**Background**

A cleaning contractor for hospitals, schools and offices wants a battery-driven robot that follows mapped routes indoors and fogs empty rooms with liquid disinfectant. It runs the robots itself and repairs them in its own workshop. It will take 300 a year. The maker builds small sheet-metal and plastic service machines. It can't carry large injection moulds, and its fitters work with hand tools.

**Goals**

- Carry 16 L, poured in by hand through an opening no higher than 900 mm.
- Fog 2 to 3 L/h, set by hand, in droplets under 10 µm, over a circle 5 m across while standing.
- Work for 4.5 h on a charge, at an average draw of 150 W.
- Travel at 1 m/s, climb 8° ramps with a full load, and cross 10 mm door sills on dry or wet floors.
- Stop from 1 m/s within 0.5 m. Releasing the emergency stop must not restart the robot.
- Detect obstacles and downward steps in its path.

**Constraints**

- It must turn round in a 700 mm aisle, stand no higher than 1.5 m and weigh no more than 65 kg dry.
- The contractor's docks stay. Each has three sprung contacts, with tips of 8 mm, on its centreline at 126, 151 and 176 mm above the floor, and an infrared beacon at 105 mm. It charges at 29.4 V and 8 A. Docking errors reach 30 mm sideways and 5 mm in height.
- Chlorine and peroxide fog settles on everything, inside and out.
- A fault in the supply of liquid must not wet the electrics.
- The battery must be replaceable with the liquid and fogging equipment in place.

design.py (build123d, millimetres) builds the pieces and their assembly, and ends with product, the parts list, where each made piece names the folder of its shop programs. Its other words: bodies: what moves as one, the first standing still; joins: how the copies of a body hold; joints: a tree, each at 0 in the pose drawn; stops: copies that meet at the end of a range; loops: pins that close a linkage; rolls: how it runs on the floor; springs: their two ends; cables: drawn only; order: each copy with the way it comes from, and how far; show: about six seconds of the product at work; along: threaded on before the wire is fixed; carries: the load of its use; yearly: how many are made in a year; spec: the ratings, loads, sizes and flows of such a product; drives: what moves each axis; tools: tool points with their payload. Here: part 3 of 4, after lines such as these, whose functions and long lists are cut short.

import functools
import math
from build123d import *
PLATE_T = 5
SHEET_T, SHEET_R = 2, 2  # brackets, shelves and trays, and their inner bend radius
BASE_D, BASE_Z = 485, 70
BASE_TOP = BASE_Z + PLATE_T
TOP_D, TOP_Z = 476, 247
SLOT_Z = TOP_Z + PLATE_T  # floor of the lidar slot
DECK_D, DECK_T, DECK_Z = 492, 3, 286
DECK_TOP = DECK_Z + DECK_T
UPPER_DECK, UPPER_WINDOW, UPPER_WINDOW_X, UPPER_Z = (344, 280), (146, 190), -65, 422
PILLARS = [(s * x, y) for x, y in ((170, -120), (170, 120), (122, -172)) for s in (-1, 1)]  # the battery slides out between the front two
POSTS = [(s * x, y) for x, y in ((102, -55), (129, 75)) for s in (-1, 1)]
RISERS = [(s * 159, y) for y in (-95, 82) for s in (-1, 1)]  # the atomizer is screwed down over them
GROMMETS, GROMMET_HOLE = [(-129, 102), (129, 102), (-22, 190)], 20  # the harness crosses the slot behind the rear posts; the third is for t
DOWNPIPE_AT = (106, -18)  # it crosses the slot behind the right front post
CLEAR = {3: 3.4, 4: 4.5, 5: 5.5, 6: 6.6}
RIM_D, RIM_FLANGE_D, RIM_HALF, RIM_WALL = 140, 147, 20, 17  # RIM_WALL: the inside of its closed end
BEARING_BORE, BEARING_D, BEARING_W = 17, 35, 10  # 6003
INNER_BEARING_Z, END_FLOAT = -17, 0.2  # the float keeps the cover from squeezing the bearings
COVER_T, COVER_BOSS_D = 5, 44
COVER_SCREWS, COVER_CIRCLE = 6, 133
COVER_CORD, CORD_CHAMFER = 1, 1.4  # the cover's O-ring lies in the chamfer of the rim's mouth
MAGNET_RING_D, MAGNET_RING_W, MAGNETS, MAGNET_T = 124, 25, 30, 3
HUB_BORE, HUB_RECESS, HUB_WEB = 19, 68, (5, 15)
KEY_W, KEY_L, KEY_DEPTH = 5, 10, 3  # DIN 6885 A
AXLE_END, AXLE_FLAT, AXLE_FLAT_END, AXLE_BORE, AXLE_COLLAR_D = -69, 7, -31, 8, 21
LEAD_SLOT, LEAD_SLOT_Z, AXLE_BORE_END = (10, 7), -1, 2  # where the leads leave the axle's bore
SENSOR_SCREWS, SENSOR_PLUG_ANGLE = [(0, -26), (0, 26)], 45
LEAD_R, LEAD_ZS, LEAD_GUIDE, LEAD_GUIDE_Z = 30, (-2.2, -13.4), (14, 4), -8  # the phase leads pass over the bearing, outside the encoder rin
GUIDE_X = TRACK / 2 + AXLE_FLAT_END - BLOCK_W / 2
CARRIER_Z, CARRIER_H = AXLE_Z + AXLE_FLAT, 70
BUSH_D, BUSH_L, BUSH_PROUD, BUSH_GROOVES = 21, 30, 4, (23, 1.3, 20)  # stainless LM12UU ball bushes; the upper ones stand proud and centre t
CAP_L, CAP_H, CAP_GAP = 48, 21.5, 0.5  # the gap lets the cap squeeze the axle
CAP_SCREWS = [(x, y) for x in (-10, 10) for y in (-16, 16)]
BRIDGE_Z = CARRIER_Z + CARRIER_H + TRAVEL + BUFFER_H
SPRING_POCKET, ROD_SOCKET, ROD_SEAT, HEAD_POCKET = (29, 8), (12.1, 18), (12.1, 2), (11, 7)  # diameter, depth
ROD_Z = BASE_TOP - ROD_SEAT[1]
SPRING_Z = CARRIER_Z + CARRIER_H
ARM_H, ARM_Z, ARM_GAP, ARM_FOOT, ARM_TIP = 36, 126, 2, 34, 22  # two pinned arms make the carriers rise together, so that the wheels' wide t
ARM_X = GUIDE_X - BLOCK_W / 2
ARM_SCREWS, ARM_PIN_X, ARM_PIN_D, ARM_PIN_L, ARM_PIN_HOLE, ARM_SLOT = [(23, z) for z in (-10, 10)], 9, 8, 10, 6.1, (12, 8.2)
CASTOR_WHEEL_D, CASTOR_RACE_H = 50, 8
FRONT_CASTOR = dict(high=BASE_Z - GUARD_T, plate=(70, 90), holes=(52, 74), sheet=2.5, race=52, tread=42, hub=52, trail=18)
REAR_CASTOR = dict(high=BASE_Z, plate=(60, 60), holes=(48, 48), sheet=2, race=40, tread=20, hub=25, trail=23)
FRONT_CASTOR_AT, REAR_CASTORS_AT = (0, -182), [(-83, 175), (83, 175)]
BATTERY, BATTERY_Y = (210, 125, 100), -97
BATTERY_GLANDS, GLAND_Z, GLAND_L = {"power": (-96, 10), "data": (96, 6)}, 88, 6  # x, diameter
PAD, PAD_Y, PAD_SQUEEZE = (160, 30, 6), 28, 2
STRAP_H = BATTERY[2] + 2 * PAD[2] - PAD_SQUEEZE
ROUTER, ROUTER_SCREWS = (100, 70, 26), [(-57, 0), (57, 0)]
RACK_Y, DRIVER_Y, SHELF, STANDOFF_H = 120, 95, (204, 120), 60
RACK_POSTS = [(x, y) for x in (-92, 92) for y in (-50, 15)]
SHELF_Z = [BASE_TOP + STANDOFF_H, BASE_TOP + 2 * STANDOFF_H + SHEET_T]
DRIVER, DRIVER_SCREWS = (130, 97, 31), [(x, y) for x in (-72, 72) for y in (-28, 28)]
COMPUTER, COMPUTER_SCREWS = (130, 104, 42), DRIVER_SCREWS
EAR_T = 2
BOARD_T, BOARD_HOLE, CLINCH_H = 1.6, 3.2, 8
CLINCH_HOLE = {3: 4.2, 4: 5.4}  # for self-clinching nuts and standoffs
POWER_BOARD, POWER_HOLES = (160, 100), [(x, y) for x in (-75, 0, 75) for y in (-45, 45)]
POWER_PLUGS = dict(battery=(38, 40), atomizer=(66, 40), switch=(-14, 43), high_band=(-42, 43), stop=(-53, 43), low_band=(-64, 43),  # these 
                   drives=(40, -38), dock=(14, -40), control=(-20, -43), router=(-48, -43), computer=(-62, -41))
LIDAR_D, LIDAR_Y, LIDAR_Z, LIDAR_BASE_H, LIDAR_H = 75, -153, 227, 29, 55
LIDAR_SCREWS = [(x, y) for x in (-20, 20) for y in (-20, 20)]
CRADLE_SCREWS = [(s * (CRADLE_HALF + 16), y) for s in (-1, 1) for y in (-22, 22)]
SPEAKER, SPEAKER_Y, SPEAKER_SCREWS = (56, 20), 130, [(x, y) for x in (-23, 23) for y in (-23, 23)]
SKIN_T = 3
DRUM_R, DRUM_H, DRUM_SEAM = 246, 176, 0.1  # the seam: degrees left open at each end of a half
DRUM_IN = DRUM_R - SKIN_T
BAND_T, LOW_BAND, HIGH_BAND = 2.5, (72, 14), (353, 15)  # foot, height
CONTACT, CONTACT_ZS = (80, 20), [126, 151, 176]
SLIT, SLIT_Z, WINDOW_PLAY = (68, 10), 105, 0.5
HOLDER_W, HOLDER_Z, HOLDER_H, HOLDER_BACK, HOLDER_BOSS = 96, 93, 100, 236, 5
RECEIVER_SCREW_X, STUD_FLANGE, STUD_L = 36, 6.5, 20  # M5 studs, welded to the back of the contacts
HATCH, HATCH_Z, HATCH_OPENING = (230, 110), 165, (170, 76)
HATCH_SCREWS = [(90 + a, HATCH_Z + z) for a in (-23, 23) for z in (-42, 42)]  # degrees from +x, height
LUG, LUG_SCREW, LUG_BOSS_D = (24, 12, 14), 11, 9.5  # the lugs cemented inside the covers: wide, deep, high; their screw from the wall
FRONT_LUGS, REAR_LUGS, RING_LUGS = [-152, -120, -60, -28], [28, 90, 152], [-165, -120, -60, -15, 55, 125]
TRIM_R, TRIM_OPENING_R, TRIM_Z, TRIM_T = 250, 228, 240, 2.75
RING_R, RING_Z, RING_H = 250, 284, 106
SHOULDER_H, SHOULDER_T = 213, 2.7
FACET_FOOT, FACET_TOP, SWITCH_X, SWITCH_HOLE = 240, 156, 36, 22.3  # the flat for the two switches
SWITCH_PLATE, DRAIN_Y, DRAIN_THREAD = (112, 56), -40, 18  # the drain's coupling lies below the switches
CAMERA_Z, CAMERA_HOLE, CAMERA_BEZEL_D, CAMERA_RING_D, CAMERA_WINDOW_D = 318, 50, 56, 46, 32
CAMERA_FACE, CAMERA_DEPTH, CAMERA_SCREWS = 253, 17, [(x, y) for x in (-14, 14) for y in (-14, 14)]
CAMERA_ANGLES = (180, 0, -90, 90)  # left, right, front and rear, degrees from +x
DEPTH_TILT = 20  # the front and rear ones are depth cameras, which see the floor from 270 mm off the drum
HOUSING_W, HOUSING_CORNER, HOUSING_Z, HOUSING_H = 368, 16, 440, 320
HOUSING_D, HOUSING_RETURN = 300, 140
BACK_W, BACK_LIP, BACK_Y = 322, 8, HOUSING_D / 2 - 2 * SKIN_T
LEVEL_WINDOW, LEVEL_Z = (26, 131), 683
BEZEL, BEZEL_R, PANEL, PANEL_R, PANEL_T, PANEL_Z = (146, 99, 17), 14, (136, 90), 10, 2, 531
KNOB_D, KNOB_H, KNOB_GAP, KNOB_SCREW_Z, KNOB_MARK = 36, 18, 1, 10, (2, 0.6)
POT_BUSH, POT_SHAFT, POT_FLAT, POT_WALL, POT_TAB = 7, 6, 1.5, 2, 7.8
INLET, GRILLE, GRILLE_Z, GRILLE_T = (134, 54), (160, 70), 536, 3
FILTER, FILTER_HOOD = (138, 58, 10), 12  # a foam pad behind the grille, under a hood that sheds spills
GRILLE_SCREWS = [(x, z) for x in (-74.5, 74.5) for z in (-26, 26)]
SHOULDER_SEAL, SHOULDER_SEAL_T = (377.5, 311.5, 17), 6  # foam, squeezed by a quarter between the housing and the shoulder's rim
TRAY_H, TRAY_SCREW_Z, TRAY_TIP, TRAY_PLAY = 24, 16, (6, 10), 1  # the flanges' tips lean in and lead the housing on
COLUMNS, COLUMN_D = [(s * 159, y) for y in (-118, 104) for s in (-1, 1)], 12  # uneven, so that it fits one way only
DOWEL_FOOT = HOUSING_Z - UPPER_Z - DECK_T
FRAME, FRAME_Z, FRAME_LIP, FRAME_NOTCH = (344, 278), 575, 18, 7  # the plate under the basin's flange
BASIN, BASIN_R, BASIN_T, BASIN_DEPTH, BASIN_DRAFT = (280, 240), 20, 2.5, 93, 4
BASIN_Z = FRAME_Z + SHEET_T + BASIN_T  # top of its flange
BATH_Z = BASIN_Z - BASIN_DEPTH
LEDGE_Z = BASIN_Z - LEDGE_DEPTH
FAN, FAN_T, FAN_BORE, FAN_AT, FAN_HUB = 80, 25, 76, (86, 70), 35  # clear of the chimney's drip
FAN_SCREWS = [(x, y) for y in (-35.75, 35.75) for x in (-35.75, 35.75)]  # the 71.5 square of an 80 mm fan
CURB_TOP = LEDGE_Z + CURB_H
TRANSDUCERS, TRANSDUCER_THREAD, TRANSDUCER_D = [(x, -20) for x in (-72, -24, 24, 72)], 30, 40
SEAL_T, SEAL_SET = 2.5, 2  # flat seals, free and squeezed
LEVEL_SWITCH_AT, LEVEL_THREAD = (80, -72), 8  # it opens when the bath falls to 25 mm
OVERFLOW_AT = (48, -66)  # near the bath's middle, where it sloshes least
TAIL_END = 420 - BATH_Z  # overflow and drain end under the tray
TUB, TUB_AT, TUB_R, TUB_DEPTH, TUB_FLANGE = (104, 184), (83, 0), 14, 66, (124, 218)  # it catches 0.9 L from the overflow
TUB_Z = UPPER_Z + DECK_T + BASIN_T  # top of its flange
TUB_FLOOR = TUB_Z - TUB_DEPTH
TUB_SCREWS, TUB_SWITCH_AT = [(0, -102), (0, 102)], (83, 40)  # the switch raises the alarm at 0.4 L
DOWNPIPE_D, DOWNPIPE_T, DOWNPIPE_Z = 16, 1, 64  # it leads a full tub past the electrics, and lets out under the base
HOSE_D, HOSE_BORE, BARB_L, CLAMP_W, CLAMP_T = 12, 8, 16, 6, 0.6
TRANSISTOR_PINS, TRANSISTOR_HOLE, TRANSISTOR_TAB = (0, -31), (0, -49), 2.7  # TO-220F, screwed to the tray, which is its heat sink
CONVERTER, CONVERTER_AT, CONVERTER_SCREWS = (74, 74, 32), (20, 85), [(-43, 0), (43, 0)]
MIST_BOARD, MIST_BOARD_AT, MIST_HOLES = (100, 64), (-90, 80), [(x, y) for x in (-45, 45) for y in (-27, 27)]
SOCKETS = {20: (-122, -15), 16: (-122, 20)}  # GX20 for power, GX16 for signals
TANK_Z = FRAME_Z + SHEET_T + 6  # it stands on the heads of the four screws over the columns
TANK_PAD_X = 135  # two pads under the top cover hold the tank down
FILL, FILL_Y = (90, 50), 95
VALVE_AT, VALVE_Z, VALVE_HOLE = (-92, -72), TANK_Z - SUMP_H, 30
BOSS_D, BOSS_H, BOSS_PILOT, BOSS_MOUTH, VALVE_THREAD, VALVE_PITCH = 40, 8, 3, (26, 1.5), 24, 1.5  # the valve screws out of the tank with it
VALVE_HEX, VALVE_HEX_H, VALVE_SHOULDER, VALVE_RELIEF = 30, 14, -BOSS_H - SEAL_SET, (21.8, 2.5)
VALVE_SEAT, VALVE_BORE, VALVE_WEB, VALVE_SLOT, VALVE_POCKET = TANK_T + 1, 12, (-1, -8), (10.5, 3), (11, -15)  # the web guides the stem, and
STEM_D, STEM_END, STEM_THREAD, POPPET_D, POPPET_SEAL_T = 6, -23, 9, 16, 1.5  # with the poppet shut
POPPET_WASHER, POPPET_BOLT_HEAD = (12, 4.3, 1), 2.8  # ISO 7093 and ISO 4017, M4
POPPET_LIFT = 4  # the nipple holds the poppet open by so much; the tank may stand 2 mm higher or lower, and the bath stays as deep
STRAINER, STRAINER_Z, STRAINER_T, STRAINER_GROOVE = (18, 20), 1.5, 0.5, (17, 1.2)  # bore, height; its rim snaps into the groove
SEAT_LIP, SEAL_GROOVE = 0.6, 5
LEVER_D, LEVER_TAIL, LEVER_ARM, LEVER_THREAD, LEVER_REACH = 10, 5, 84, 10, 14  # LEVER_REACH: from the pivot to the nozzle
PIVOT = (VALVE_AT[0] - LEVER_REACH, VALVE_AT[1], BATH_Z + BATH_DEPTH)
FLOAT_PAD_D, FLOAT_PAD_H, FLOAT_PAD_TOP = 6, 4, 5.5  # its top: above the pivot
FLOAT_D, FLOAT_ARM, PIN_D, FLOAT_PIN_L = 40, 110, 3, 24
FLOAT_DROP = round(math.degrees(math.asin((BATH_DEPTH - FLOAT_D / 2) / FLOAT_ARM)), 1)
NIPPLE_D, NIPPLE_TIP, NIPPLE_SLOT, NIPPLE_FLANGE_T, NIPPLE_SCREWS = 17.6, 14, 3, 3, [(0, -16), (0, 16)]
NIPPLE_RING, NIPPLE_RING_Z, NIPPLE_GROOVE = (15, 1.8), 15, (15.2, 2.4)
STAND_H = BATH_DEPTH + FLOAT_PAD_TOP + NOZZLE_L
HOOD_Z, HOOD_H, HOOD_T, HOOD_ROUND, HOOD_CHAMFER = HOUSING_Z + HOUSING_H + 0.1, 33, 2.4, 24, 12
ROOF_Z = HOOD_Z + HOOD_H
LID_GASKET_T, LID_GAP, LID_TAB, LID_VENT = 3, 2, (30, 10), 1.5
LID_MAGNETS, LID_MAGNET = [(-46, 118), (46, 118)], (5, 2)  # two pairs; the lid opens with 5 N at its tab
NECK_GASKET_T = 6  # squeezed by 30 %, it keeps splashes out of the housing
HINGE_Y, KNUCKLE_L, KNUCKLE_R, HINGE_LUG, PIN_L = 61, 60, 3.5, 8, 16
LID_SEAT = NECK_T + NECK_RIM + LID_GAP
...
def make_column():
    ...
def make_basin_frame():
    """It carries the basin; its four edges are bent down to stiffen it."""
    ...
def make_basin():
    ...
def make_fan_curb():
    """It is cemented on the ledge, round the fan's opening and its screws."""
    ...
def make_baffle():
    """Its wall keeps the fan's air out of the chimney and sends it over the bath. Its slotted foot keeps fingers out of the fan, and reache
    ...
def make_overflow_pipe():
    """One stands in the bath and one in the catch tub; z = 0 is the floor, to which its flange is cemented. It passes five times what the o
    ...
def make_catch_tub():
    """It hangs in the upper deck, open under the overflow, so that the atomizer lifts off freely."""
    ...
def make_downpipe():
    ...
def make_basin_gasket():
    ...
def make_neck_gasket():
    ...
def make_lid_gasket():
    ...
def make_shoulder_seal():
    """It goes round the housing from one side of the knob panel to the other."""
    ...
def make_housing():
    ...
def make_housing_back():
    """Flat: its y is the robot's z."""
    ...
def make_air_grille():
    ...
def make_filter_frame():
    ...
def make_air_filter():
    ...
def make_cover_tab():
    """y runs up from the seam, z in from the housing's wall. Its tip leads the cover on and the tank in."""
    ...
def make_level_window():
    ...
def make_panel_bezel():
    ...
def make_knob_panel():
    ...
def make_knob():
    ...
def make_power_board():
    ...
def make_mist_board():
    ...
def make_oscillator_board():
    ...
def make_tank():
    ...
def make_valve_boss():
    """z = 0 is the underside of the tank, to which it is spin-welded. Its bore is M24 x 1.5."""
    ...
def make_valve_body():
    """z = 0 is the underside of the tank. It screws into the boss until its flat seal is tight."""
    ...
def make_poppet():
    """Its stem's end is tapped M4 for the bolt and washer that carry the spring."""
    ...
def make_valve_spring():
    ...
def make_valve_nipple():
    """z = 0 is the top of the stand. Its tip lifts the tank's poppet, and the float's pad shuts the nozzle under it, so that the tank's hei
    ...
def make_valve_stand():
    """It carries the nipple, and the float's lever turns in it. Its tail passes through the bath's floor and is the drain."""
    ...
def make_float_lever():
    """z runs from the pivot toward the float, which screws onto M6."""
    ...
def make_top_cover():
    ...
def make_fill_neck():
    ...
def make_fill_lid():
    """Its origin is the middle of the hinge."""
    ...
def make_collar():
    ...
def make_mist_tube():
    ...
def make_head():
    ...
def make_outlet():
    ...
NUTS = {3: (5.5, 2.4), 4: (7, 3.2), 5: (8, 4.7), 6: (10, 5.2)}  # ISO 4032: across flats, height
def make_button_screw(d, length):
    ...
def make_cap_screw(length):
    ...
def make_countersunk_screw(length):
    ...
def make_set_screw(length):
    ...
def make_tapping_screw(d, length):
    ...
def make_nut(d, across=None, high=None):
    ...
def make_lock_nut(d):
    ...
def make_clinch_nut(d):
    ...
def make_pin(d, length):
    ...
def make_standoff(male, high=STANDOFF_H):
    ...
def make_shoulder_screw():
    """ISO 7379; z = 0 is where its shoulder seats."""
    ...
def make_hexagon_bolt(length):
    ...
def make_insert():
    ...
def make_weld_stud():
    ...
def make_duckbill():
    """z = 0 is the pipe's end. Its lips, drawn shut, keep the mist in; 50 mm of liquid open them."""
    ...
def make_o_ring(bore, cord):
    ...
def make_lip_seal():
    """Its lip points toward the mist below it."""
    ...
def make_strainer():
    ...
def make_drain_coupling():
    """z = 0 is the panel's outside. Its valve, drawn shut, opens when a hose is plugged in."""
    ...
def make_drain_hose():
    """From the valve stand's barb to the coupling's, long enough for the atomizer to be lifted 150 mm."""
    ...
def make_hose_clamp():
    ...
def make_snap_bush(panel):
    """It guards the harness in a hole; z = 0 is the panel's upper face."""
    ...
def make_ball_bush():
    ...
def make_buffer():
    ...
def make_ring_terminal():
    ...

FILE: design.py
# ---------------------------------------------------------------- bought: castors, each with its plate's top at z = 0 and its wheel trailing toward -x
def make_castor_plate(plate, holes, sheet, race, **_):
    with BuildPart() as top:
        with BuildSketch():
            RectangleRounded(*plate, 5)
            with GridLocations(*holes, 2, 2):
                Circle(3.1, mode=Mode.SUBTRACT)
        extrude(amount=-sheet)
        crown, balls = -2 * sheet - CASTOR_RACE_H - 0.2, -sheet - 0.45 * CASTOR_RACE_H  # the upper race, and the king pin riveted under the fork
        revolve(half_section((0, -sheet), (0.36 * race, -sheet), (0.46 * race, balls), (4, balls), (4, crown), (5.8, crown), (3.6, crown - 1.8), (0, crown - 1.8)), Axis.Z)
    return top.part


def make_castor_fork(high, sheet, race, hub, trail, **_):
    top, axle = -sheet - CASTOR_RACE_H, CASTOR_WHEEL_D / 2 - high
    with BuildPart() as fork:
        extrude(bent_section(Plane.YZ, [(-hub / 2, -high), (-hub / 2, top - sheet), (hub / 2, top - sheet), (hub / 2, -high)], sheet, 1.5 * sheet), CASTOR_WHEEL_D, both=True)
        with BuildSketch(Plane.XZ):
            with Locations((-trail, axle)):
                Circle(7.8)
            with Locations((0, top - CASTOR_RACE_H / 2)):
                Rectangle(race, CASTOR_RACE_H)
            make_hull()
        extrude(amount=CASTOR_WHEEL_D, both=True, mode=Mode.INTERSECT)
        with Locations((0, 0, top)):  # lower race
            Cone(race / 2, 0.46 * race, CASTOR_RACE_H / 2, align=STANDING)
            Cylinder(4.1, 3 * CASTOR_RACE_H, mode=Mode.SUBTRACT)
        with Locations(facing((-trail, 0, axle), REAR)):
            Cylinder(3, hub + 2 * sheet + 9.6)
        for side in (-1, 1):  # the axle bolt's head and nut
            with BuildSketch(Plane((-trail, side * (hub / 2 + sheet), axle), RIGHT, (0, side, 0))):
                RegularPolygon(4.8, 6, major_radius=False)
            extrude(amount=3.9)
    return fork.part


def make_castor_wheel(high, tread, hub, trail, **_):
    r, half = CASTOR_WHEEL_D / 2, tread / 2
    centre = (-trail, 0, r - high)
    with BuildPart() as wheel:
        side = [(3.1, hub / 2 - 0.2), (7.4, hub / 2 - 0.2), (7.4, half - 6), (16.5, half - 6), (16.5, half - 0.6), (19, half - 0.6), (19, half), (r, half, 3.2)]
        section = half_section(*[(p[0], -p[1], *p[2:]) for p in side], *side[::-1])
        revolve(section.moved(facing(centre, REAR)), Axis(centre, REAR))
    return wheel.part


# ---------------------------------------------------------------- bought: electrics
def make_battery():
    with BuildPart() as pack:
        Box(*BATTERY, align=STANDING)
        fillet(pack.edges(), 4)
        for x, d in BATTERY_GLANDS.values():
            with Locations(facing((x, BATTERY[1] / 2, GLAND_Z), REAR)):
                Cylinder(d / 2, GLAND_L, align=STANDING)
    return pack.part


def cased_unit(size, screws, fins, ports):
    """A box on a foot with screw holes; fins on top; ports as (x, side, z, wide, high) in its front (-1) and back (1)."""
    wide, deep, high = size
    with BuildPart() as unit:
        Box(wide, deep, high, align=STANDING)
        fillet(unit.edges().filter_by(Axis.Z), 4)
        Box(2 * max(x for x, _ in screws) + 12, min(deep, 2 * max(y for _, y in screws) + 24), EAR_T, align=STANDING)
        with Locations(*screws):
            Hole(CLEAR[4] / 2)
        if fins:
            with Locations((0, 0, high)):
                with GridLocations(wide / (fins + 1), 0, fins, 1):
                    Box(wide / (fins + 1) - 3, deep, 6, align=HANGING, mode=Mode.SUBTRACT)
        for x, side, z, across, tall in ports:
            with Locations((x, side * deep / 2, z)):
                Box(across, 8, tall, mode=Mode.SUBTRACT)
    return unit.part


def make_motor_driver():
    return cased_unit(DRIVER, DRIVER_SCREWS, 11, [(-48, -1, 14, 24, 11), (22, -1, 14, 16, 11), (48, -1, 14, 24, 11), (-8, 1, 14, 14, 10), (-40, 1, 14, 10, 10)])


def make_computer():
    return cased_unit(COMPUTER, COMPUTER_SCREWS, 13, [(x, -1, 20, 14, 10) for x in (-54, -22, 0, 18, 36, 52)] + [(x, 1, 16, 12, 10) for x in (-52, -36, -22, -8, 10, 24, 38, 54)])


def make_router():
    return cased_unit(ROUTER, ROUTER_SCREWS, 0, [(0, 1, 12, 15, 12), (36, 1, 10, 9, 9)])


def make_converter():
    return cased_unit(CONVERTER, CONVERTER_SCREWS, 7, [(x, -1, 16, 10, 8) for x in (-24, -8)])


def make_transistor():
    """TO-220F, lying on the tray beyond its board's edge, with its origin under the board's; its legs are bent up into the board."""
    with BuildPart() as transistor:
        with Locations(TRANSISTOR_HOLE):
            with Locations((0, -3)):
                Box(10, 16, TRANSISTOR_TAB, align=(Align.CENTER, Align.MIN, Align.MIN))
            with Locations((0, 4)):
                Box(10, 9, 4.5, align=(Align.CENTER, Align.MIN, Align.MIN))
            Hole(BOARD_HOLE / 2)
        with Locations((*TRANSISTOR_PINS, 2.4)):
            with GridLocations(2.54, 0, 3, 1):
                Box(0.8, 6, 0.5, align=(Align.CENTER, Align.MAX, Align.MIN))
                Box(0.8, 0.5, CLINCH_H - SHEET_T - 2.4, align=STANDING)
    return transistor.part


def make_lidar_base():
    with BuildPart() as base:
        Cylinder(LIDAR_D / 2, LIDAR_BASE_H, align=STANDING)
        Cylinder(10, LIDAR_BASE_H + 10, align=STANDING)
        with Locations(*LIDAR_SCREWS):
            Cylinder(3 / 2, 6, align=STANDING, mode=Mode.SUBTRACT)
    return base.part


def make_lidar_head():
    r, foot = LIDAR_D / 2, LIDAR_BASE_H + 0.2
    with BuildPart() as head:
        revolve(half_section((10.05, foot), (r, foot), (r, LIDAR_H, 3), (0, LIDAR_H), (0, foot + 10), (10.05, foot + 10)), Axis.Z)
        with Locations(*[facing((x, 30, LIDAR_H - 13), REAR) for x in (-12, 12)]):  # laser and receiver
            Cylinder(5, 10, align=STANDING, mode=Mode.SUBTRACT)
    return head.part


def make_speaker():
    side, high = SPEAKER
    with BuildPart() as speaker:
        with BuildSketch():
            RectangleRounded(side, side, 5)
            with Locations(*SPEAKER_SCREWS):
                Circle(CLEAR[3] / 2, mode=Mode.SUBTRACT)
        extrude(amount=EAR_T)
        revolve(half_section((0, EAR_T), (25, EAR_T), (16, high - 8), (16, high), (0, high)), Axis.Z)
        Cone(23, 8, 8, align=STANDING, mode=Mode.SUBTRACT)
    return speaker.part


def make_dock_receiver():
    with BuildPart() as board:
        Box(2 * RECEIVER_SCREW_X + 10, 14, BOARD_T, align=STANDING)
        with Locations((-RECEIVER_SCREW_X, 0), (RECEIVER_SCREW_X, 0)):
            Hole(BOARD_HOLE / 2)
        with GridLocations(20, 0, 3, 1):  # three infrared receivers
            Box(6, 6, 7, align=HANGING)
        with Locations((20, 0, BOARD_T)):
            Box(10, 6, 6, align=STANDING)
    return board.part


def make_camera():
    with BuildPart() as camera:
        Box(34, 34, BOARD_T, align=HANGING)
        with Locations(*CAMERA_SCREWS):
            Hole(1.2)
        Box(16, 16, 4, align=STANDING)
        Cylinder(7, 13, align=STANDING)
        with Locations((0, 0, -BOARD_T)):
            Box(12, 6, 5, align=HANGING)
    return camera.part


def make_depth_camera():
    with BuildPart() as camera:
        Box(34, 34, BOARD_T, align=HANGING)
        with Locations(*CAMERA_SCREWS):
            Hole(1.2)
        Box(16, 9, 10, align=STANDING)
        with Locations((-4, 0), (4, 0)):  # lens and infrared emitter
            Cylinder(3, 12, align=STANDING)
        with Locations((0, 0, -BOARD_T)):
            Box(12, 6, 5, align=HANGING)
    return camera.part


def make_stop_body():
    with BuildPart() as body:
        revolve(half_section((0, -13), (11, -13), (11, 0), (14.75, 0), (14.75, 11, 1.2), (9.15, 11), (9.15, 5), (0, 5)), Axis.Z)
    return body.part

def make_stop_head():
    with BuildPart() as head:
        revolve(half_section((0, 10.2), (9, 10.2), (9, 20), (20, 20, 1.5), (20, 39, 9), (0, 39)), Axis.Z)
    return head.part


def make_stop_nut():
    with BuildPart() as nut:
        with BuildSketch(Plane.XY.offset(-2)):
            Circle(14.5)
            with PolarLocations(14.5, 12):
                Circle(1.45, mode=Mode.SUBTRACT)
            Circle(11, mode=Mode.SUBTRACT)
        extrude(amount=-6)
    return nut.part


def make_stop_contacts():
    with BuildPart() as contacts:
        with Locations((0, 0, -13)):
            Box(29.5, 29.5, 6, align=HANGING)
            with Locations((-5, 0, -6), (5, 0, -6)):
                Box(9.7, 38, 28, align=HANGING)
    return contacts.part


def make_power_switch():
    with BuildPart() as switch:
        revolve(half_section((0, -34), (9, -34), (9, -22), (11, -22), (11, 0), (12.5, 0), (12.5, 1), (11, 2.5), (8.5, 2.5), (8.5, 1.5), (8, 1.5), (8, 3), (0, 3)), Axis.Z)
    return switch.part


def make_fan_frame():
    """z runs from its outlet face toward its inlet."""
    with BuildPart() as frame:
        with BuildSketch(Plane.XY, Plane.XY.offset(FAN_T - 4)):
            RectangleRounded(FAN, FAN, 3.5)
        extrude(amount=4)
        Cylinder(FAN / 2 - 0.2, FAN_T, align=STANDING)
        Hole(FAN_BORE / 2)
        Cylinder(FAN_HUB / 2, 3, align=STANDING)
        Cylinder(4, 12, align=STANDING)
        Box(FAN - 2, 4, 3, align=STANDING)
        Box(4, FAN - 2, 3, align=STANDING)
        with Locations(*FAN_SCREWS):
            Hole(2.15)
    return frame.part


def make_fan_rotor():
    low, high, tip = 3.2, FAN_T - 0.5, FAN_BORE / 2 - 1
    with BuildPart() as rotor:
        with PolarLocations(0, 7):
            with Locations(Location((FAN_HUB / 2 - 3, 0, (low + high) / 2), (48, 0, 0))):
                Box(tip, 22, 1.2, align=(Align.MIN, Align.CENTER, Align.CENTER))
        with Locations((0, 0, low)):
            Cylinder(tip, high - low, align=STANDING, mode=Mode.INTERSECT)
            Cylinder(FAN_HUB / 2, high - low, align=STANDING)
        Cylinder(4.05, 12.2, align=STANDING, mode=Mode.SUBTRACT)
    return rotor.part


def make_potentiometer_body():
    with BuildPart() as body:
        Cylinder(8.25, 8.5, align=HANGING)
        with Locations((0, -6.25, -2.6)):  # the track's board and its three lugs
            Box(14, 12.5, 1.4)
        with Locations(*[(x, -8.75, -3.5) for x in (-5, 0, 5)]):
            Box(2.2, 17.5, 0.5)
        Cylinder(POT_BUSH / 2, 7, align=STANDING)
        with Locations((POT_TAB, 0, 0.5)):
            Box(0.9, 2.4, 2)
        with Locations((0, 0, -1.5)):
            Cylinder(POT_SHAFT / 2 + 0.04, 9, align=STANDING, mode=Mode.SUBTRACT)
    return body.part


def make_potentiometer_shaft():
    with BuildPart() as shaft:
        with Locations((0, 0, 20)):
            Cylinder(POT_SHAFT / 2 - 0.02, 21.4, align=HANGING)
        with Locations((0, POT_FLAT, 20)):
            Box(10, 10, 10, align=(Align.CENTER, Align.MIN, Align.MAX), mode=Mode.SUBTRACT)
    return shaft.part


def make_potentiometer_nut():
    with BuildPart() as nut:
        with Locations((0, 0, POT_WALL)):  # its washer
            Cylinder(5.8, 0.5, align=STANDING)
        with BuildSketch(Plane.XY.offset(POT_WALL + 0.5)):
            RegularPolygon(5, 6, major_radius=False)
        extrude(amount=2)
        Hole(POT_BUSH / 2)
    return nut.part


def make_transducer():
    """A 20 mm disc in a bulkhead holder; z = 0 is the floor of the bath."""
    r, flange = TRANSDUCER_THREAD / 2, TRANSDUCER_D / 2
    with BuildPart() as holder:
        revolve(half_section((0, -15), (r, -15), (r, SEAL_SET), (flange, SEAL_SET), (flange, SEAL_SET + 3), (12, SEAL_SET + 3), (10, 0), (0, 0)), Axis.Z)
    return holder.part


def make_level_switch():
    r = LEVEL_THREAD / 2
    with BuildPart() as switch:
        revolve(half_section((0, -13), (r, -13), (r, SEAL_SET), (8, SEAL_SET), (8, 6), (r, 6), (r, 16), (10, 16, 2), (10, 32, 2), (r, 32), (r, 40), (6, 40), (6, 42), (0, 42)), Axis.Z)
    return switch.part


def make_float():
    """z runs along its lever, from the pivot."""
    with BuildPart() as ball:
        with Locations((0, 0, FLOAT_ARM)):
            Sphere(FLOAT_D / 2, rotation=(0, 0, 90))
        with Locations((0, 0, LEVER_ARM)):
            Cylinder(6, LEVER_THREAD + 2, align=STANDING)
            Cylinder(3, LEVER_THREAD + 1, align=STANDING, mode=Mode.SUBTRACT)
    return ball.part


def make_float_pad():
    """A rubber plug, drawn before its pocket and the nozzle squeeze it."""
    with BuildPart() as pad:
        Cylinder(FLOAT_PAD_D / 2 + 0.15, FLOAT_PAD_H + 0.1, align=STANDING)
    return pad.part


def make_socket(d):
    """z = 0 is the underside of the tray."""
    with BuildPart() as socket:
        revolve(half_section((0, -1), (d / 2 - 2, -1), (d / 2 - 2, -8), (d / 2, -8), (d / 2, -2), (d / 2 + 2, -2), (d / 2 + 2, 0), (d / 2, 0), (d / 2, 9), (0, 9)), Axis.Z)
    return socket.part


def make_plug(d):
    with BuildPart() as plug:
        revolve(half_section((0, -42), (5, -42), (d / 2 - 1, -32), (d / 2 - 1, -13), (d / 2 + 1.5, -13), (d / 2 + 1.5, -3), (d / 2, -3), (d / 2, -8), (d / 2 - 2.1, -8), (d / 2 - 2.1, -1.2), (0, -1.2)), Axis.Z)
    return plug.part


# ---------------------------------------------------------------- places
def on(points, z, way=UP):
    return [facing((x, y, z), way) for x, y in points]


CASTORS = [Location((*at, z), (0, 0, -90)) for at, z in ((FRONT_CASTOR_AT, FRONT_CASTOR["high"]), *[(at, BASE_Z) for at in REAR_CASTORS_AT])]
BLOCKS = [side * Pos(GUIDE_X, 0, 0) for side in SIDES]
BATTERY_Z = BASE_TOP + PAD[2]
ROUTER_Z = BASE_TOP + STRAP_H + SHEET_T
POWER_Z, TRAY_BOARD_Z = SHELF_Z[0] + CLINCH_H, HOUSING_Z + CLINCH_H
CAMERAS = [Plane(polar(CAMERA_FACE, a, CAMERA_Z), polar(1, a + 90), polar(1, a)).location for a in CAMERA_ANGLES]
CAMERA_SEATS = [place * camera_seat(tilt) for place, tilt in zip(CAMERAS, (0, 0, DEPTH_TILT, DEPTH_TILT))]
RECEIVER = Plane((0, HOLDER_BOSS - HOLDER_BACK, SLIT_Z), RIGHT, REAR).location
STOP, BETWEEN_SWITCHES, SWITCH = [Pos(0, 0, RING_Z) * FACET.location * Pos(x, 0, 0) for x in (-SWITCH_X, 0, SWITCH_X)]
DRAIN = BETWEEN_SWITCHES * Pos(0, DRAIN_Y)
TERMINAL_Y = NUTS[5][1] - HOLDER_BACK  # each terminal lies between two nuts, so that no plastic is in the joint
FACE = Plane((0, -HOUSING_D / 2, PANEL_Z), RIGHT, FRONT).location
POT = FACE * Pos(0, 0, BEZEL[2] - PANEL_T - POT_WALL)
KNOB_TURN = Rot(0, 0, 200)
KNOB = FACE * Pos(0, 0, BEZEL[2] + KNOB_GAP) * KNOB_TURN
BACK = Plane((0, BACK_Y, HOUSING_Z), LEFT, REAR).location
INTAKE = BACK * Pos(0, GRILLE_Z - HOUSING_Z, SKIN_T)
SEAM = Pos(0, 0, HOOD_Z)
FAN_PLACE = facing((*FAN_AT, LEDGE_Z - BASIN_T), DOWN)
VALVE = Pos(*VALVE_AT, VALVE_Z)
POPPET = VALVE * Pos(0, 0, POPPET_LIFT)
NIPPLE = Pos(*VALVE_AT, BATH_Z + STAND_H)
LEVER = Pos(*PIVOT) * Rot(0, 90 + FLOAT_DROP, 0)
WET_FITTINGS = on(TRANSDUCERS, BATH_Z)
LEVEL_SWITCHES = [Pos(*LEVEL_SWITCH_AT, BATH_Z), Pos(*TUB_SWITCH_AT, TUB_FLOOR)]


if __name__ == "__main__":
    button = functools.cache(make_button_screw)
    tapping = functools.cache(make_tapping_screw)
    nut = functools.cache(make_nut)
    washer = functools.cache(ring)

    def placed(piece, places):
        return [place * piece for place in places]

    assembly = Compound(children=[
        Pos(0, 0, BASE_Z) * make_base_plate(),  # Base plate-1
        *placed(make_pillar(), on(PILLARS, BASE_TOP)),  # Pillar
        *placed(button(6, 16), on(PILLARS + GUIDES + about((0, RACK_Y), RACK_POSTS), BASE_Z, DOWN)),  # Base screw
        Pos(*FRONT_CASTOR_AT, BASE_Z) * make_castor_carrier(),  # Castor carrier-1
        CASTORS[0] * make_castor_plate(**FRONT_CASTOR),  # Front castor plate-1
        CASTORS[0] * make_castor_fork(**FRONT_CASTOR),  # Front castor fork-1
        CASTORS[0] * make_castor_wheel(**FRONT_CASTOR),  # Front castor wheel-1
        *placed(make_castor_plate(**REAR_CASTOR), CASTORS[1:]),  # Rear castor plate
        *placed(make_castor_fork(**REAR_CASTOR), CASTORS[1:]),  # Rear castor fork
        *placed(make_castor_wheel(**REAR_CASTOR), CASTORS[1:]),  # Rear castor wheel
        *placed(button(5, 12), on(FRONT_CASTOR_SCREWS, FRONT_CASTOR["high"] - FRONT_CASTOR["sheet"], DOWN)),  # Front castor screw
        *placed(button(5, 8), on(REAR_CASTOR_SCREWS, BASE_Z - REAR_CASTOR["sheet"], DOWN)),  # Rear castor screw
        # suspension
        *placed(make_guide_rod(), on(GUIDES, ROD_Z)),  # Guide rod
        *placed(make_stop_washer(), on(GUIDES, BASE_TOP)),  # Stop washer
        *placed(make_wheel_carrier(), [b * Pos(0, 0, CARRIER_Z) for b in BLOCKS]),  # Wheel carrier
        *placed(make_ball_bush(), on(GUIDES, SPRING_Z + BUSH_PROUD - BUSH_L) + on(GUIDES, CARRIER_Z + 1)),  # Guide bush
        *placed(make_axle_cap(), [b * Pos(0, 0, CARRIER_Z - CAP_GAP - CAP_H) for b in BLOCKS]),  # Axle cap
        *placed(make_cap_screw(35), [b * p for b in BLOCKS for p in on(CAP_SCREWS, CARRIER_Z - CAP_GAP - CAP_H, DOWN)]),  # Axle cap screw
        *placed(make_suspension_spring(), on(GUIDES, SPRING_Z)),  # Suspension spring
        *placed(make_spring_bridge(), [b * Pos(0, 0, BRIDGE_Z) for b in BLOCKS]),  # Spring bridge
        *placed(make_buffer(), [b * Pos(0, 0, BRIDGE_Z) for b in BLOCKS]),  # Bump stop
        *placed(make_cap_screw(16), on(GUIDES, TOP_Z - HEAD_POCKET[1])),  # Bridge screw
        *placed(make_anti_roll_arm(), [side * Pos(0, 0, ARM_Z) for side in SIDES]),  # Anti-roll arm
        *placed(button(6, 16), [side * facing((ARM_X - PLATE_T, y, ARM_Z + z), LEFT) for side in SIDES for y, z in ARM_SCREWS]),  # Arm screw
        facing((ARM_PIN_X, ARM_GAP / 2, ARM_Z), FRONT) * make_shoulder_screw(),  # Arm pin-1
        facing((ARM_PIN_X, ARM_GAP / 2 + PLATE_T, ARM_Z), REAR) * nut(6),  # Arm nut-1
        # hub motors
        *placed(make_axle(), HUBS),  # Axle
        *placed(make_lead_sleeve(), [h * Pos(0, 0, AXLE_END) for h in HUBS]),  # Lead sleeve
        *placed(make_slot_grommet(), [h * Pos(AXLE_BORE / 2 - 0.5, 0, LEAD_SLOT_Z) for h in HUBS]),  # Slot grommet
        *placed(make_key(), [h * Pos(HUB_BORE / 2 - KEY_DEPTH, 0, sum(HUB_WEB) / 2 + 0.5) for h in HUBS]),  # Stator key
        *placed(make_stator_hub(), HUBS),  # Stator hub
        *placed(make_stator_core(), HUBS),  # Stator core
        *placed(make_stator_winding(), HUBS),  # Stator winding
        *placed(make_sensor_board(), [h * Pos(0, 0, HUB_WEB[0] - BOARD_T) for h in HUBS]),  # Hall and encoder board
        *placed(button(3, 8), [h * p for h in HUBS for p in on(SENSOR_SCREWS, HUB_WEB[0] - BOARD_T, DOWN)]),  # Sensor screw
        *placed(make_lead_guide(), [h * Pos(0, 0, LEAD_GUIDE_Z) for h in HUBS]),  # Lead guide
        *placed(make_wheel_rim(), HUBS),  # Wheel rim
        *placed(make_tyre(), HUBS),  # Tyre
        *placed(make_magnet_ring(), HUBS),  # Magnet ring
        *placed(ring(22.8, BEARING_BORE, BEARING_W), [h * Pos(0, 0, z) for h in HUBS for z in (RIM_WALL, INNER_BEARING_Z)]),  # Wheel bearing inner ring
        *placed(ring(BEARING_D, 23, BEARING_W), [h * Pos(0, 0, z) for h in HUBS for z in (RIM_WALL, INNER_BEARING_Z)]),  # Wheel bearing outer ring
        *placed(make_motor_cover(), HUBS),  # Motor cover
        *placed(make_o_ring(MAGNET_RING_D, COVER_CORD), [h * Pos(0, 0, COVER_CORD / 2 - RIM_HALF) for h in HUBS]),  # Cover O-ring
        *placed(make_shaft_seal(), [h * Pos(0, 0, -RIM_HALF - COVER_T) for h in HUBS]),  # Axle seal
        *placed(ring(COVER_BOSS_D + 8, COVER_BOSS_D + 0.06, 5), [h * Pos(0, 0, INNER_BEARING_Z + BEARING_W - 5) for h in HUBS]),  # Encoder ring
        *placed(button(4, 12), [h * facing(polar(COVER_CIRCLE / 2, 360 * k / COVER_SCREWS, -RIM_HALF - COVER_T), DOWN) for h in HUBS for k in range(COVER_SCREWS)]),  # Motor cover screw
        # battery and electronics
        *placed(make_battery_pad(), [Pos(0, BATTERY_Y + y, z) for z in (BASE_TOP, BATTERY_Z + BATTERY[2]) for y in (-PAD_Y, PAD_Y)]),  # Battery pad
        Pos(0, BATTERY_Y, BATTERY_Z) * make_battery(),  # Battery-1
        Pos(0, BATTERY_Y, BASE_TOP) * make_battery_cover(),  # Battery cover-1
        *placed(make_clinch_nut(4), on(about((0, BATTERY_Y), ROUTER_SCREWS), ROUTER_Z - SHEET_T, DOWN)
                + on(about((0, RACK_Y), COMPUTER_SCREWS), SHELF_Z[1], DOWN) + on(about(CONVERTER_AT, CONVERTER_SCREWS), HOUSING_Z, DOWN)),  # Clinch nut
        *placed(button(4, 6), on(BATTERY_SCREWS, BASE_TOP + SHEET_T)),  # Battery screw
        Pos(0, BATTERY_Y, ROUTER_Z) * make_router(),  # Router-1
        Pos(0, DRIVER_Y, BASE_TOP) * make_motor_driver(),  # Motor driver-1
        *placed(make_standoff(male=False), on(about((0, RACK_Y), RACK_POSTS), BASE_TOP)),  # Rack standoff
        *placed(make_standoff(male=True), on(about((0, RACK_Y), RACK_POSTS), SHELF_Z[0] + SHEET_T)),  # Shelf standoff
        *placed(make_shelf(), [Pos(0, RACK_Y, z) for z in SHELF_Z]),  # Shelf
        *placed(button(6, 10), on(about((0, RACK_Y), RACK_POSTS), SHELF_Z[1] + SHEET_T)),  # Shelf screw
        *placed(ring(CLINCH_HOLE[3], 3, CLINCH_H), on(about((0, RACK_Y), POWER_HOLES), SHELF_Z[0]) + on(TRAY_STANDOFFS, HOUSING_Z)),  # Board standoff
        Pos(0, RACK_Y, POWER_Z) * make_power_board(),  # Power board-1
        *placed(button(3, 6), on(about((0, RACK_Y), POWER_HOLES), POWER_Z + BOARD_T) + on(TRAY_STANDOFFS, TRAY_BOARD_Z + BOARD_T)),  # Board screw
        Pos(0, RACK_Y, SHELF_Z[1] + SHEET_T) * make_computer(),  # Computer-1
        *placed(button(4, 6), on(about((0, BATTERY_Y), ROUTER_SCREWS), ROUTER_Z + EAR_T) + on(about((0, DRIVER_Y), DRIVER_SCREWS), BASE_TOP + EAR_T)
                + on(about((0, RACK_Y), COMPUTER_SCREWS), SHELF_Z[1] + SHEET_T + EAR_T) + on(about((0, LIDAR_Y), CRADLE_SCREWS), TOP_Z - SHEET_T, DOWN)
                + on(about(CONVERTER_AT, CONVERTER_SCREWS), HOUSING_Z + SHEET_T + EAR_T)),  # Bracket screw
        # lidar slot
        Pos(0, 0, TOP_Z) * make_top_plate(),  # Top plate-1
        *placed(make_countersunk_screw(16), on(PILLARS + BRIDGE_SCREWS, SLOT_Z)),  # Top plate screw
        *placed(make_slot_post(), on(POSTS, SLOT_Z)),  # Slot post
        *placed(button(6, 16), on(POSTS, TOP_Z, DOWN) + on(POSTS, DECK_TOP) + on(RISERS, DECK_Z, DOWN)),  # Deck screw
        *placed(make_snap_bush(PLATE_T), on([*GROMMETS, DOWNPIPE_AT], SLOT_Z)),  # Plate grommet
        Pos(0, LIDAR_Y, LIDAR_Z) * make_lidar_cradle(),  # Lidar cradle-1
        Pos(0, LIDAR_Y, LIDAR_Z) * make_lidar_base(),  # Lidar base-1
        Pos(0, LIDAR_Y, LIDAR_Z) * make_lidar_head(),  # Lidar head-1
        *placed(button(3, 6), on(about((0, LIDAR_Y), LIDAR_SCREWS), LIDAR_Z - SHEET_T, DOWN)),  # Lidar screw
        # drum
        Pos(0, 0, BASE_Z) * make_front_shell(),  # Front shell-1
        Pos(0, 0, BASE_Z) * make_rear_shell(),  # Rear shell-1
        *placed(button(5, 16), on(SHELL_PINS, BASE_Z, DOWN)),  # Shell pin
        *placed(make_front_lug(), [Rot(0, 0, a) * Pos(DRUM_IN, 0, BASE_TOP) for a in FRONT_LUGS]),  # Front lug
        *placed(make_cover_lug(), [Rot(0, 0, a) * Pos(DRUM_IN, 0, BASE_TOP) for a in REAR_LUGS] + [Rot(0, 0, a) * Pos(RING_LUG_R, 0, DECK_TOP) for a in RING_LUGS]),  # Cover lug
        *placed(tapping(4.2, 16), on(DRUM_LUG_SCREWS, BASE_Z, DOWN) + on(RING_LUG_SCREWS, DECK_Z, DOWN)),  # Lug screw
        *placed(make_hatch_lug(), [Rot(0, 0, a) * Pos(DRUM_IN, 0, z - LUG[2] / 2) for a, z in HATCH_SCREWS]),  # Hatch lug
        Pos(0, 0, HATCH_Z) * make_hatch(),  # Hatch-1
        *placed(tapping(4.2, 16), [facing(polar(DRUM_R + SKIN_T, a, z), polar(1, a)) for a, z in HATCH_SCREWS]),  # Hatch screw
        Pos(0, 0, HOLDER_Z) * make_contact_holder(),  # Contact holder-1
        *placed(make_charging_contact(), [Pos(0, 0, z) for z in CONTACT_ZS]),  # Charging contact
        *placed(make_weld_stud(), [facing((0, -DRUM_IN, z), REAR) for z in CONTACT_ZS]),  # Contact stud
        *placed(make_ring_terminal(), [Plane((0, TERMINAL_Y, z), LEFT, REAR).location for z in CONTACT_ZS]),  # Ring terminal
        *placed(nut(5), [facing((0, y, z), REAR) for y in (-HOLDER_BACK, TERMINAL_Y + 1) for z in CONTACT_ZS]),  # Contact nut
        Pos(0, 0, SLIT_Z) * make_docking_window(),  # Docking window-1
        RECEIVER * make_dock_receiver(),  # Dock receiver-1
        *placed(tapping(2.9, 9.5), [RECEIVER * Pos(x, 0, BOARD_T) for x in (-RECEIVER_SCREW_X, RECEIVER_SCREW_X)]),  # Receiver screw
        *placed(make_low_band(), [Pos(0, 0, LOW_BAND[0]) * side for side in SIDES]),  # Lower light band
        Pos(0, 0, TRIM_Z) * make_drum_rim(),  # Drum rim-1
        *placed(button(3, 8), on(TRIM_SCREWS, SLOT_Z + TRIM_T)),  # Drum rim screw
        # upper chassis
        Pos(0, 0, DECK_Z) * make_deck(),  # Deck-1
        *placed(make_snap_bush(DECK_T), on([*GROMMETS, DOWNPIPE_AT], DECK_TOP)),  # Deck grommet
        *placed(make_riser(), on(RISERS, DECK_TOP)),  # Riser
        Pos(0, 0, UPPER_Z) * make_upper_deck(),  # Upper deck-1
        *placed(make_standoff(male=True, high=DOWEL_FOOT), on(RISERS, UPPER_Z + DECK_T)),  # Deck standoff
        Pos(*TUB_AT, TUB_Z) * make_catch_tub(),  # Catch tub-1
        *placed(button(4, 8), on(about(TUB_AT, TUB_SCREWS), TUB_Z)),  # Tub screw
        Pos(*DOWNPIPE_AT, DOWNPIPE_Z) * make_downpipe(),  # Downpipe-1
        Pos(0, SPEAKER_Y, DECK_TOP) * make_speaker(),  # Speaker-1
        *placed(button(3, 5), on(about((0, SPEAKER_Y), SPEAKER_SCREWS), DECK_TOP + EAR_T)),  # Speaker screw
        Pos(0, 0, RING_Z) * make_shoulder(),  # Shoulder-1
        Pos(0, 0, HIGH_BAND[0]) * make_high_band(),  # Upper light band-1
        *placed(make_camera_bezel(), CAMERAS[:2]),  # Camera bezel
        *placed(make_depth_bezel(), CAMERAS[2:]),  # Depth bezel
        *placed(make_camera_ring(), [place * Pos(0, 0, -SKIN_T) for place in CAMERAS]),  # Camera ring
        *placed(make_camera_window(), [place * Pos(0, 0, -SKIN_T) for place in CAMERAS]),  # Camera window
        *placed(make_camera(), CAMERA_SEATS[:2]),  # Camera
        *placed(make_depth_camera(), CAMERA_SEATS[2:]),  # Depth camera
        *placed(tapping(2.2, 6.5), [seat * p for seat in CAMERA_SEATS for p in on(CAMERA_SCREWS, -BOARD_T, DOWN)]),  # Camera screw
        BETWEEN_SWITCHES * Pos(0, 0, -SHOULDER_T - SKIN_T) * make_switch_plate(),  # Switch plate-1
        STOP * make_stop_body(),  # Emergency stop body-1
        STOP * make_stop_head(),  # Emergency stop head-1
        STOP * Pos(0, 0, 2 - SHOULDER_T - SKIN_T) * make_stop_nut(),  # Emergency stop nut-1
        STOP * make_stop_contacts(),  # Emergency stop contacts-1
        SWITCH * make_power_switch(),  # Power switch-1
        SWITCH * Pos(0, 0, -SHOULDER_T - SKIN_T - 4) * nut(22, 25, 4),  # Power switch nut-1
        DRAIN * make_drain_coupling(),  # Drain coupling-1
        DRAIN * Pos(0, 0, -SHOULDER_T - SKIN_T - 4) * nut(DRAIN_THREAD, 22, 4),  # Drain coupling nut-1
        make_drain_hose(),  # Drain hose-1
        *placed(make_hose_clamp(), [Pos(*VALVE_AT, BATH_Z + TAIL_END + BARB_L / 2 + 1), DRAIN * Pos(0, 0, -13 - BARB_L / 2)]),  # Hose clamp
        # atomizer
        Pos(0, 0, HOUSING_Z) * make_atomizer_tray(),  # Atomizer tray-1
        *placed(make_clinch_nut(3), [Pos(0, 0, HOUSING_Z) * facing(at, way) * facing((0, 0, -SKIN_T - TRAY_PLAY - SHEET_T), DOWN) for at, way in tray_screws()]
                + on(TRANSISTOR_SCREWS, HOUSING_Z, DOWN)),  # Tray nut
        *placed(button(6, 10), on(RISERS, HOUSING_Z + SHEET_T)),  # Tray screw
        *placed(make_dowel(), on(COLUMNS, HOUSING_Z - DOWEL_FOOT)),  # Dowel
        *placed(make_column(), on(COLUMNS, HOUSING_Z + SHEET_T)),  # Column
        *placed(make_oscillator_board(), [Pos(*at, TRAY_BOARD_Z) for at in TRANSDUCERS]),  # Oscillator board
        *placed(make_transistor(), [Pos(*at, HOUSING_Z + SHEET_T) for at in TRANSDUCERS]),  # Oscillator transistor
        *placed(button(3, 8), on(TRANSISTOR_SCREWS, HOUSING_Z + SHEET_T + TRANSISTOR_TAB)),  # Transistor screw
        Pos(*CONVERTER_AT, HOUSING_Z + SHEET_T) * make_converter(),  # Mist converter-1
        Pos(*MIST_BOARD_AT, TRAY_BOARD_Z) * make_mist_board(),  # Mist board-1
        Pos(*SOCKETS[20], HOUSING_Z) * make_socket(20),  # Power socket-1
        Pos(*SOCKETS[20], HOUSING_Z + SHEET_T) * nut(20, 23, 3),  # Power socket nut-1
        Pos(*SOCKETS[20], HOUSING_Z) * make_plug(20),  # Power plug-1
        Pos(*SOCKETS[16], HOUSING_Z) * make_socket(16),  # Signal socket-1
        Pos(*SOCKETS[16], HOUSING_Z + SHEET_T) * nut(16, 19, 3),  # Signal socket nut-1
        Pos(*SOCKETS[16], HOUSING_Z) * make_plug(16),  # Signal plug-1
        Pos(0, 0, FRAME_Z) * make_basin_frame(),  # Basin frame-1
        Pos(0, 0, BASIN_Z) * make_basin(),  # Basin-1
        *placed(make_cap_screw(12), on(COLUMNS, FRAME_Z + SHEET_T)),  # Basin screw

        *placed(make_transducer(), WET_FITTINGS),  # Transducer
        *placed(washer(TRANSDUCER_D + 2, TRANSDUCER_THREAD + 0.5, SEAL_T), WET_FITTINGS),  # Transducer seal
        *placed(nut(TRANSDUCER_THREAD, 36, 6), on(TRANSDUCERS, BATH_Z - BASIN_T - 6)),  # Transducer nut
        *placed(make_level_switch(), LEVEL_SWITCHES),  # Level switch
        *placed(washer(16, LEVEL_THREAD + 0.5, SEAL_T), LEVEL_SWITCHES),  # Level switch seal
        *placed(nut(LEVEL_THREAD, 13, 5), [place * Pos(0, 0, -BASIN_T - 5) for place in LEVEL_SWITCHES]),  # Level switch nut
        Pos(*VALVE_AT, BATH_Z) * make_valve_stand(),  # Valve stand-1
        NIPPLE * make_valve_nipple(),  # Valve nipple-1
        NIPPLE * Pos(0, 0, NIPPLE_RING_Z) * make_o_ring(*NIPPLE_RING),  # Nipple O-ring-1
        *placed(button(3, 10), [NIPPLE * p for p in on(NIPPLE_SCREWS, NIPPLE_FLANGE_T)]),  # Nipple screw
        *placed(make_overflow_pipe(), [Pos(*OVERFLOW_AT, BATH_Z), Pos(*DOWNPIPE_AT, TUB_FLOOR)]),  # Overflow pipe
        Pos(*OVERFLOW_AT, BATH_Z + TAIL_END) * make_duckbill(),  # Duckbill valve-1
        LEVER * make_float_lever(),  # Float lever-1
        LEVER * make_float(),  # Float-1
        LEVER * PAD_POCKET * make_float_pad(),  # Float pad-1
        facing((PIVOT[0], PIVOT[1] - FLOAT_PIN_L / 2, PIVOT[2]), REAR) * make_pin(PIN_D, FLOAT_PIN_L),  # Float pin-1
        FAN_PLACE * make_fan_frame(),  # Fan frame-1
        FAN_PLACE * make_fan_rotor(),  # Fan rotor-1
        Pos(*FAN_AT, LEDGE_Z) * make_fan_curb(),  # Fan curb-1
        Pos(*FAN_AT, CURB_TOP) * make_baffle(),  # Baffle-1
        *placed(button(4, 25), on(about(FAN_AT, FAN_SCREWS), CURB_TOP + SHEET_T)),  # Fan screw
        *placed(make_lock_nut(4), on(about(FAN_AT, FAN_SCREWS), LEDGE_Z - BASIN_T - 4, DOWN)),  # Fan nut
        Pos(0, 0, BASIN_Z) * make_basin_gasket(),  # Basin gasket-1
        # housing
        Pos(0, 0, HOUSING_Z) * make_housing(),  # Housing-1
        BACK * make_housing_back(),  # Housing back-1
        *placed(make_cover_tab(), [SEAM * tab for tab in FRONT_TABS + SIDE_TABS]),  # Cover tab
        *placed(make_insert(), [SEAM * tab * TAB_SCREW * Pos(0, 0, -HOOD_T) for tab in SIDE_TABS]),  # Tab insert
        Pos(0, 0, RING_Z + SHOULDER_H - SHOULDER_SEAL_T) * make_shoulder_seal(),  # Shoulder seal-1
        *placed(button(3, 10), [Pos(0, 0, HOUSING_Z) * facing(at, way) for at, way in tray_screws()]),  # Housing screw
        INTAKE * make_filter_frame(),  # Filter frame-1
        INTAKE * make_air_filter(),  # Air filter-1
        INTAKE * Pos(0, 0, FILTER[2]) * make_air_grille(),  # Air grille-1
        *placed(tapping(2.9, 9.5), [INTAKE * p for p in on(GRILLE_SCREWS, FILTER[2] + GRILLE_T)]),  # Grille screw
        FACE * Pos(0, LEVEL_Z - PANEL_Z, -SKIN_T) * make_level_window(),  # Level window-1
        FACE * make_panel_bezel(),  # Panel bezel-1
        FACE * Pos(0, 0, BEZEL[2] - PANEL_T) * make_knob_panel(),  # Knob panel-1
        POT * make_potentiometer_body(),  # Potentiometer body-1
        POT * KNOB_TURN * make_potentiometer_shaft(),  # Potentiometer shaft-1
        POT * make_potentiometer_nut(),  # Potentiometer nut-1
        KNOB * make_knob(),  # Knob-1
        KNOB * facing((0, POT_FLAT + 12, KNOB_SCREW_Z), REAR) * make_set_screw(12),  # Knob screw-1
        # tank
        Pos(0, 0, TANK_Z) * make_tank(),  # Tank-1
        VALVE * make_valve_boss(),  # Valve boss-1
        VALVE * make_valve_body(),  # Valve body-1
        VALVE * Pos(0, 0, VALVE_SHOULDER) * washer(VALVE_HEX, VALVE_THREAD, SEAL_T),  # Valve seal-1
        POPPET * make_poppet(),  # Poppet-1
        POPPET * Pos(0, 0, VALVE_SEAT - 0.2) * washer(POPPET_D, SEAL_GROOVE, POPPET_SEAL_T),  # Poppet seal-1
        POPPET * Pos(0, 0, STEM_END) * make_valve_spring(),  # Valve spring-1
        POPPET * facing((0, 0, STEM_END), DOWN) * washer(*POPPET_WASHER),  # Poppet washer-1
        POPPET * facing((0, 0, STEM_END - POPPET_WASHER[2]), DOWN) * make_hexagon_bolt(8),  # Poppet bolt-1
        VALVE * Pos(0, 0, STRAINER_Z) * make_strainer(),  # Strainer-1
        # top cover, tube and head
        Pos(0, 0, HOOD_Z) * make_top_cover(),  # Top cover-1
        *placed(button(3, 6), [SEAM * tab * TAB_SCREW for tab in SIDE_TABS]),  # Top cover screw
        *placed(make_battery_pad(), [Pos(x, 0, ROOF_Z - HOOD_T - PAD[2]) * Rot(0, 0, 90) for x in (-TANK_PAD_X, TANK_PAD_X)]),  # Tank pad
        Pos(0, 0, ROOF_Z) * make_fill_neck(),  # Fill neck-1
        Pos(0, FILL_Y, ROOF_Z - HOOD_T - NECK_GASKET_T) * make_neck_gasket(),  # Neck gasket-1
        Pos(0, HINGE_Y, HINGE_Z) * make_fill_lid(),  # Fill lid-1
        Pos(0, FILL_Y, ROOF_Z + LID_SEAT - LID_GASKET_T) * make_lid_gasket(),  # Lid gasket-1
        *placed(make_pin(*LID_MAGNET), on(LID_MAGNETS, ROOF_Z + LID_SEAT, DOWN) + on(LID_MAGNETS, ROOF_Z + LID_SEAT)),  # Lid magnet
        *placed(make_pin(PIN_D, PIN_L), [facing((s * (KNUCKLE_L / 2 + HINGE_LUG), HINGE_Y, HINGE_Z), (-s, 0, 0)) for s in (-1, 1)]),  # Lid pin
        Pos(0, 0, ROOF_Z) * make_collar(),  # Collar-1
        Pos(0, 0, ROOF_Z + LIP_SEAL_Z) * make_lip_seal(),  # Collar seal-1
        Pos(0, 0, TUBE_Z) * make_mist_tube(),  # Mist tube-1
        Pos(0, 0, HEAD_Z) * make_head(),  # Head-1
        *placed(make_outlet(), [Pos(0, 0, HEAD_Z) * place for place in OUTLETS]),  # Outlet
    ])


# ---------------------------------------------------------------- the product
def c(name, *numbers):
    """Copies by number; a range counts as its numbers."""
    return [f"{name}-{n}" for item in numbers or (1,) for n in (item if isinstance(item, range) else [item])]


def upto(last, first=1):
    return range(first, last + 1)


def put(copies, way=None, travel=40, **more):
    return {"put": copies, **({"from": list(way), "travel": travel} if way else {}), **more}


def group(name, *steps):
    return {"group": name, "steps": list(steps)}


def made(name, material, finish, **more):
    return {name: {"folder": name.lower().replace(" ", "_"), "material": material, "finish": finish, **more}}


def bought(name, what, finish=None, grams=None, material=None, **more):
    given = {"finish": finish, "grams": grams, "material": material}
    return {name: {"bought": what, **{k: v for k, v in given.items() if v}, **more}}


def thread(male, d, pitch, start, end, at=(0, 0)):
    return {"male": male, "d": d, "pitch": pitch, "from": [*at, start], "to": [*at, end]}


def xyz(place, point=(0, 0, 0)):
    return tuple((place * Pos(*point)).position)


def way_of(place, way=UP):
    return tuple(Vector(xyz(place, way)) - place.position)


def cable(d, finish, *points, body="frame", moving=0):
    """A cable along straight runs, its corners rounded; the first `moving` points lie on the body named."""
    p = [Vector(point) for point in points]
    ways = [(b - a).normalized() for a, b in zip(p, p[1:])]
    through = [(0, p[0], ways[0])]
    for k, (a, b) in enumerate(zip(ways, ways[1:]), 1):
        reach = 3.5 * d * math.tan(math.radians(a.get_angle(b)) / 2)
        through += [(k, p[k] - a * reach, a), (k, p[k] + b * reach, b)]
    through.append((len(ways), p[-1], ways[-1]))
    return {"d": d, "finish": finish, "through": [[body if k < moving else "frame", [round(v, 2) for v in at], [round(v, 3) for v in way]] for k, at, way in through]}


def twin(d, side, *points, **where):
    """A red and a black wire side by side; they lie along `side` at the start."""
    p, side = [Vector(point) for point in points], Vector(side) * (d / 2)
    ways = [(b - a).normalized() for a, b in zip(p, p[1:])]
    shifts = [side]
    for a, b in zip(ways, ways[1:]):
        mitre = (a + b).normalized()
        shifts.append(side - a * (side.dot(mitre) / a.dot(mitre)))
        side -= mitre * (2 * side.dot(mitre))
    return [cable(d, colour, *[at + shift * s for at, shift in zip(p, [*shifts, side])], **where) for s, colour in ((1, "red rubber"), (-1, "black rubber"))]


def from_board(centre, z, plug, rise):
    """The first two points of a cable that stands up from its plug on a board."""
    x, y = centre[0] + plug[0], centre[1] + plug[1]
    return (x, y, z + BOARD_T), (x, y, rise)


def from_power(plug, rise):
    return from_board((0, RACK_Y), POWER_Z, POWER_PLUGS[plug], rise)


def from_mist(plug, rise):
    return from_board(MIST_BOARD_AT, TRAY_BOARD_Z, plug, rise)


def riser(side, dx, dy, low, high):
    x, y = GROMMETS[side > 0]
    return (x + dx, y + dy, low), (x + dx, y + dy, high)


STEEL, STAINLESS, ALUMINIUM, TURNING_STEEL = "mild steel S235", "stainless steel 304", "aluminium 6061-T6", "free-cutting steel 11SMnPb30"
WHITE, WHITE_PAINT, BLACK_PAINT, BLACK = "#f6f6f8 plastic", "#f6f6f8 paint", "black paint", "black plastic"
FRONT_CASTOR_NAME, REAR_CASTOR_NAME = "low-profile swivel castor, top plate 90 x 70, 50 x 42 polyurethane, 100 kg", "swivel castor, top plate 60 x 60, 50 x 20 rubber, 40 kg"
STATOR_NAME, LIDAR_NAME = "wound outrunner stator 111 x 22, 27 slots, 24 V 150 W, 5 N m, with three Hall sensors", "360 degree lidar with its motor, 12 m, 10 Hz, 5 V 2 W"
STOP_NAME, SWITCH_NAME = "emergency stop button 22 mm, 40 mm head, twist release, 2 NC", "latching push button 22 mm, 1 NO, 24 V 3 A"
FAN_NAME, POT_NAME = "high-pressure axial fan 80 x 80 x 25 with its brushless motor, 12 V 6 W, 7000 rpm, 110 m3/h, 160 Pa, IP68", "rotary potentiometer 16 mm, 10k linear, D shaft 20, M7"
TRANSDUCER_NAME, LEVEL_NAME = "ultrasonic mist transducer 1.7 MHz 25 W, 750 ml/h, glass-faced 20 mm disc in a PP holder M30", "reed float switch, PP, M8, 24 V 0.5 A"
DRAIN_NAME = "valved quick coupling, PP, panel thread M18, barb for an 8 mm hose"
BAND_NAME = "cyan silicone LED light strip 12 V 2 W/m, self-adhesive, "

pieces = {
    **made("Base plate", STEEL, BLACK_PAINT), **made("Top plate", STEEL, "#262628 paint"), **made("Deck", STEEL, BLACK_PAINT), **made("Upper deck", STEEL, BLACK_PAINT),
    **made("Pillar", TURNING_STEEL, "zinc steel"), **made("Riser", TURNING_STEEL, "zinc steel"), **made("Slot post", TURNING_STEEL, BLACK_PAINT),
    **made("Castor carrier", STEEL, BLACK_PAINT), **made("Battery cover", STEEL, "grey paint"), **made("Shelf", STEEL, "zinc steel"), **made("Lidar cradle", STEEL, BLACK_PAINT),
    **made("Battery pad", "foam", "dark grey foam"),
    **made("Guide rod", "hardened shaft steel", "chrome"), **made("Stop washer", "rubber NBR", "black rubber"), **made("Suspension spring", "spring steel", BLACK_PAINT),
    **made("Wheel carrier", ALUMINIUM, "black anodised aluminium"), **made("Axle cap", ALUMINIUM, "black anodised aluminium"), **made("Spring bridge", ALUMINIUM, "black anodised aluminium"),
